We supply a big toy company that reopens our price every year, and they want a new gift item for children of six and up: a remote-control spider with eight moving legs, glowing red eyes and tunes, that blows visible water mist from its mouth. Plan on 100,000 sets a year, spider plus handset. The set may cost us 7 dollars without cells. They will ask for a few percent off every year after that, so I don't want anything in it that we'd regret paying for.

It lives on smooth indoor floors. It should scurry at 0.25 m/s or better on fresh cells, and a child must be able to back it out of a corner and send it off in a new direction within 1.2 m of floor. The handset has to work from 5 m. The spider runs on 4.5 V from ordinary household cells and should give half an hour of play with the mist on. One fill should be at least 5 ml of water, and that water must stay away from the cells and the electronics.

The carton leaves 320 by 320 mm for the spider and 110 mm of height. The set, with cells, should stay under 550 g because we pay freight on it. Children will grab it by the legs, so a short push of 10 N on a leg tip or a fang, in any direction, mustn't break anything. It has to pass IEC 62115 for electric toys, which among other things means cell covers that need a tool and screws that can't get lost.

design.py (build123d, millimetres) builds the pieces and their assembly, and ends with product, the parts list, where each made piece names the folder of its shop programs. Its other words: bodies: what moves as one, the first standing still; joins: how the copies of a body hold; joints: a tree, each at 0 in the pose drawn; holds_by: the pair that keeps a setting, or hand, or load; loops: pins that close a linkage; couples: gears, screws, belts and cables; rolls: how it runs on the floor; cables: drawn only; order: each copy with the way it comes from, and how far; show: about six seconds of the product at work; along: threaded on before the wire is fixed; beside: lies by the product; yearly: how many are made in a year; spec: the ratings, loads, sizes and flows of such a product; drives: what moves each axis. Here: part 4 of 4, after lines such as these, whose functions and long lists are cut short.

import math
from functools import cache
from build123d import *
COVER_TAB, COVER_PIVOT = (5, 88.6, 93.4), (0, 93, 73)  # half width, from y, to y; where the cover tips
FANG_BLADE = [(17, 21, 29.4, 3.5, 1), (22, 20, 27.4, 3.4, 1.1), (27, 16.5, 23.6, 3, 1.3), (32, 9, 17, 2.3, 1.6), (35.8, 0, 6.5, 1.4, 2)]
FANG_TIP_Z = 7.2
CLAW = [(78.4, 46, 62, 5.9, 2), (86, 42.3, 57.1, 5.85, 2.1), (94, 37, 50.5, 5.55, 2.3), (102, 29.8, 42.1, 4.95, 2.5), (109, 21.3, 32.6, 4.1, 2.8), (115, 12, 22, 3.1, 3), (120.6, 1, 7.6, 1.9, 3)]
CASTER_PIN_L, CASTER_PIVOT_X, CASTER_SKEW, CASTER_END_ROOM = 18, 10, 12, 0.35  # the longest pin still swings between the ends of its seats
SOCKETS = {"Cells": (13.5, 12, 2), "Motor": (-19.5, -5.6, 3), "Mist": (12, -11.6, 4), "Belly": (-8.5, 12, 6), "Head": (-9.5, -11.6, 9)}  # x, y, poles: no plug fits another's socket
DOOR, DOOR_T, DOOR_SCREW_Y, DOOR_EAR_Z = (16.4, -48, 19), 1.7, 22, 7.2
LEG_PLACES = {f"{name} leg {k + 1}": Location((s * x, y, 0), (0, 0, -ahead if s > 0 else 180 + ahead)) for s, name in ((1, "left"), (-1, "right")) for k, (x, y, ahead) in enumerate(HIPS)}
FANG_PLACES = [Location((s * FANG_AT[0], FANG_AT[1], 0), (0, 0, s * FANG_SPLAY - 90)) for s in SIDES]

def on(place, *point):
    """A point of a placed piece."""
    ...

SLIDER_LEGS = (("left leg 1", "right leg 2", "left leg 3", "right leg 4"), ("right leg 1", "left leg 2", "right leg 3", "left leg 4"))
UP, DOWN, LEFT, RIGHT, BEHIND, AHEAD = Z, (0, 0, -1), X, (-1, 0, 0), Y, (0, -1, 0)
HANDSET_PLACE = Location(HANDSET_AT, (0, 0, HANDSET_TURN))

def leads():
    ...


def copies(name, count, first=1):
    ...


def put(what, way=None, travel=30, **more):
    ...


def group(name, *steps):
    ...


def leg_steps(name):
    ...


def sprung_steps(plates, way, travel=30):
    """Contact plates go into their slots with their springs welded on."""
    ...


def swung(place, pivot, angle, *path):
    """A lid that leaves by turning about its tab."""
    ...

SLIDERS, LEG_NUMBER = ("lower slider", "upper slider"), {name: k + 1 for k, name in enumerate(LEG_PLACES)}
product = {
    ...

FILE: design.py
    # At 4.5 V the motor gives 0.55 mN m at 7,500 rpm and stalls at 2.7; the three stages make 40:1 at about 73%.
    # The peak is where the clutch slips; the motor would stall at 0.05 N m on part-used cells.
    "drives": [{"joint": "axle", "by": ["Motor-1", "Motor shaft-1"], "rated": 0.016, "peak": 0.037, "speed": 1120}],
    "rolls": {"along": list(AHEAD), "wheels": [["axle", "Tyre-1", "Plain wheel-1"], ["front wheel.turn", "Front wheel-1"]], "driven_by": "axle"},  # backward it runs in a curve
    # Spider rail: three AA cells, 4.5 V, 1.4 A at most; "Cells" plug, MOSFET Q7 against cells put in backwards, 1.5 A resettable fuse,
    #   then the belly switch on the "Belly" plug, which cuts everything.
    #   Motor, 0.75 A stalled: H-bridge of MOSFETs Q3 to Q6, "Motor" plug. No brake and no encoder.
    #   Mist disc, 1.5 W for up to 0.5 A from the rail: logic-level MOSFET Q1 and the tapped choke L1, its current measured on R7 and held by U1, "Mist" plug.
    #   Speaker: voice chip U2 with its own bridge output, "Belly" plug. Floor lamp, 10 mA: output of U1, "Belly" plug.
    #   Eye and mouth lamps, 10 mA each, and the infrared receiver, the only sensor: U1, "Head" plug.
    # Handset rail: two AA cells, 3 V, 0.1 A in pulses, through MOSFET Q2 and a resettable fuse; eight keys on U1, emitter on transistor Q1.
    "cables": leads(),
    "order": [
        put("Belly-1"), put("Speaker-1", UP), put(["Switch-1", "Switch lever-1"], UP), put("Lamp-4", UP),
        group("caster", put("Front wheel pin-1"), put("Front wheel-1", LEFT)), put("@caster", UP),
        group("carrier", put("Leg carrier-1"), put(["Crank pin-1", *copies("Hip pin", 8)], UP)), put("@carrier", UP), put(copies("Carrier screw", 4), UP),
        *[step for name in SLIDER_LEGS[0] for step in leg_steps(name)], put("Lower slider-1", UP),
        *[step for name in SLIDER_LEGS[1] for step in leg_steps(name)], put("Upper slider-1", UP),
        put("Crank-1", UP), put("Retainer-1", UP), put("Retainer screw-2", UP),
        group("gearbox", put("Case plate-1"), put(copies("Gear shaft", 4), LEFT), put(["Motor-1", "Motor shaft-1"], RIGHT, 40), put("Motor strap-1", RIGHT), put(copies("Strap screw", 2), RIGHT),
              put("Motor pinion-1", LEFT), put("First gear-1", LEFT),
              group("clutch", put("Clutch shaft-1"), put("Clutch pinion-1", LEFT), put("Clutch wheel-1", RIGHT), put("Clutch spring-1", RIGHT), put("Clutch collar-1", RIGHT)), put("@clutch", LEFT),
              group("axle", put("Axle-1"), put("Axle gear-1", LEFT)), put("@axle", LEFT, 60),
              put("Idler-1", LEFT), put("Idler-2", LEFT), put("Last gear-1", LEFT), put("Case tray-1", LEFT, 40), put(copies("Case screw", 4), RIGHT),
              group("wheel", put("Wheel-1"), put("Tyre-1", LEFT)), put("@wheel", LEFT), put("Plain wheel-1", RIGHT)),
        put("@gearbox", UP, 70), put(copies("Foot screw", 3), UP, 50), put(copies("Fang", 2), UP),
        group("mist", put("Tank lid-1"), put("Wick spring-1", AHEAD), put("Tank-1", AHEAD), put("Wick-1", AHEAD), put("Disc seal-1", AHEAD), put("Mist disc-1", AHEAD), put("Disc seal-2", AHEAD),
              put("Disc clamp-1", AHEAD), put(copies("Clamp screw", 2), AHEAD)),
        put("@mist", UP, 60), put("Retainer screw-1", UP),
        group("board", put("Main board-1"), put([f"{name} socket-1" for name in SOCKETS], UP)), put("@board", UP), put(copies("Board screw", 2), UP),
        group("abdomen", put("Abdomen top-1"), put("Insert-1", UP), *sprung_steps([*copies("End contact", 2), *copies("Bridge contact", 2)], UP, 45)),
        group("head", put("Head top-1"), put("Receiver-1", DOWN, 45),
              group("face", put("Face mask-1"), put(["Left lens-1", "Right lens-1"], BEHIND), put(copies("Lamp", 3), BEHIND, 40)), put("@face", DOWN, 60), put(copies("Mask screw", 2), DOWN, 60)),
        put([f"{name} plug-1" for name in SOCKETS], UP),  # abdomen and head lie beside the belly on their leads, which are laid into the forks from above
        put("@abdomen", UP, 70), put("@head", UP, 70), put(copies("Shell screw", 6), DOWN, 45), put("Filler plug-1", DOWN),
        put(copies("Cell", 3), UP, 45), put("Back cover-1", **swung(Location(), COVER_PIVOT, -3, (0, -3.2, 2.75), (0, 0, 40))), put("Lid screw-1", UP),
        group("handset", put("Handset back-1"), put("Insert-2", DOWN), *sprung_steps([*copies("End contact", 2, 3), "Bridge contact-3"], DOWN), put("Emitter-1", UP), put("Handset board-1", UP),
              put(copies("Handset board screw", 2), UP), put("Key mat-1", UP), put("Handset front-1", UP), put(copies("Handset screw", 4), DOWN), put(copies("Cell", 2, 4), DOWN),
              put("Handset door-1", **swung(HANDSET_PLACE, (0, DOOR[1], 0), -8, (0, 2.6, -0.2), (0, 0, -30))), put("Lid screw-2", DOWN)),
        put("@handset", UP),
    ],
    "show": [
        {"light": True, "seconds": 0.6},
        {"move": {"axle": 400}, "seconds": 1.1, "steady": True},
        {"move": {"front wheel.tilt": CASTER_SKEW}, "seconds": 0.2},
        {"move": {"axle": -600}, "seconds": 2.6, "steady": True},
        {"move": {"front wheel.tilt": 0}, "seconds": 0.2},
        {"move": {"axle": 0}, "seconds": 1.6, "steady": True},
    ],
    "beside": ["Handset back-1"],
    "spec": {
        "grams": 450,
        "volts": 4.5,  # the handset has its own 3 V
        "size": [290, None, None],
        "loads": [  # a child's push on a claw of each slider and on a fang: three times the spider's weight
            *[{"on": f"Claw-{LEG_NUMBER[leg]}", "newtons": 10, "way": list(way), "at": list(on(LEG_PLACES[leg], CLAW[-2][0], 0, CLAW[-2][1] + 5))}
              for leg, way in (("left leg 2", UP), ("left leg 2", DOWN), ("left leg 2", BEHIND), ("left leg 3", BEHIND))],
            {"on": "Fang-1", "newtons": 10, "way": list(UP), "at": list(on(FANG_PLACES[0], FANG_BLADE[-2][0] + 1, 0, FANG_TIP_Z + 1))}],
    },
}
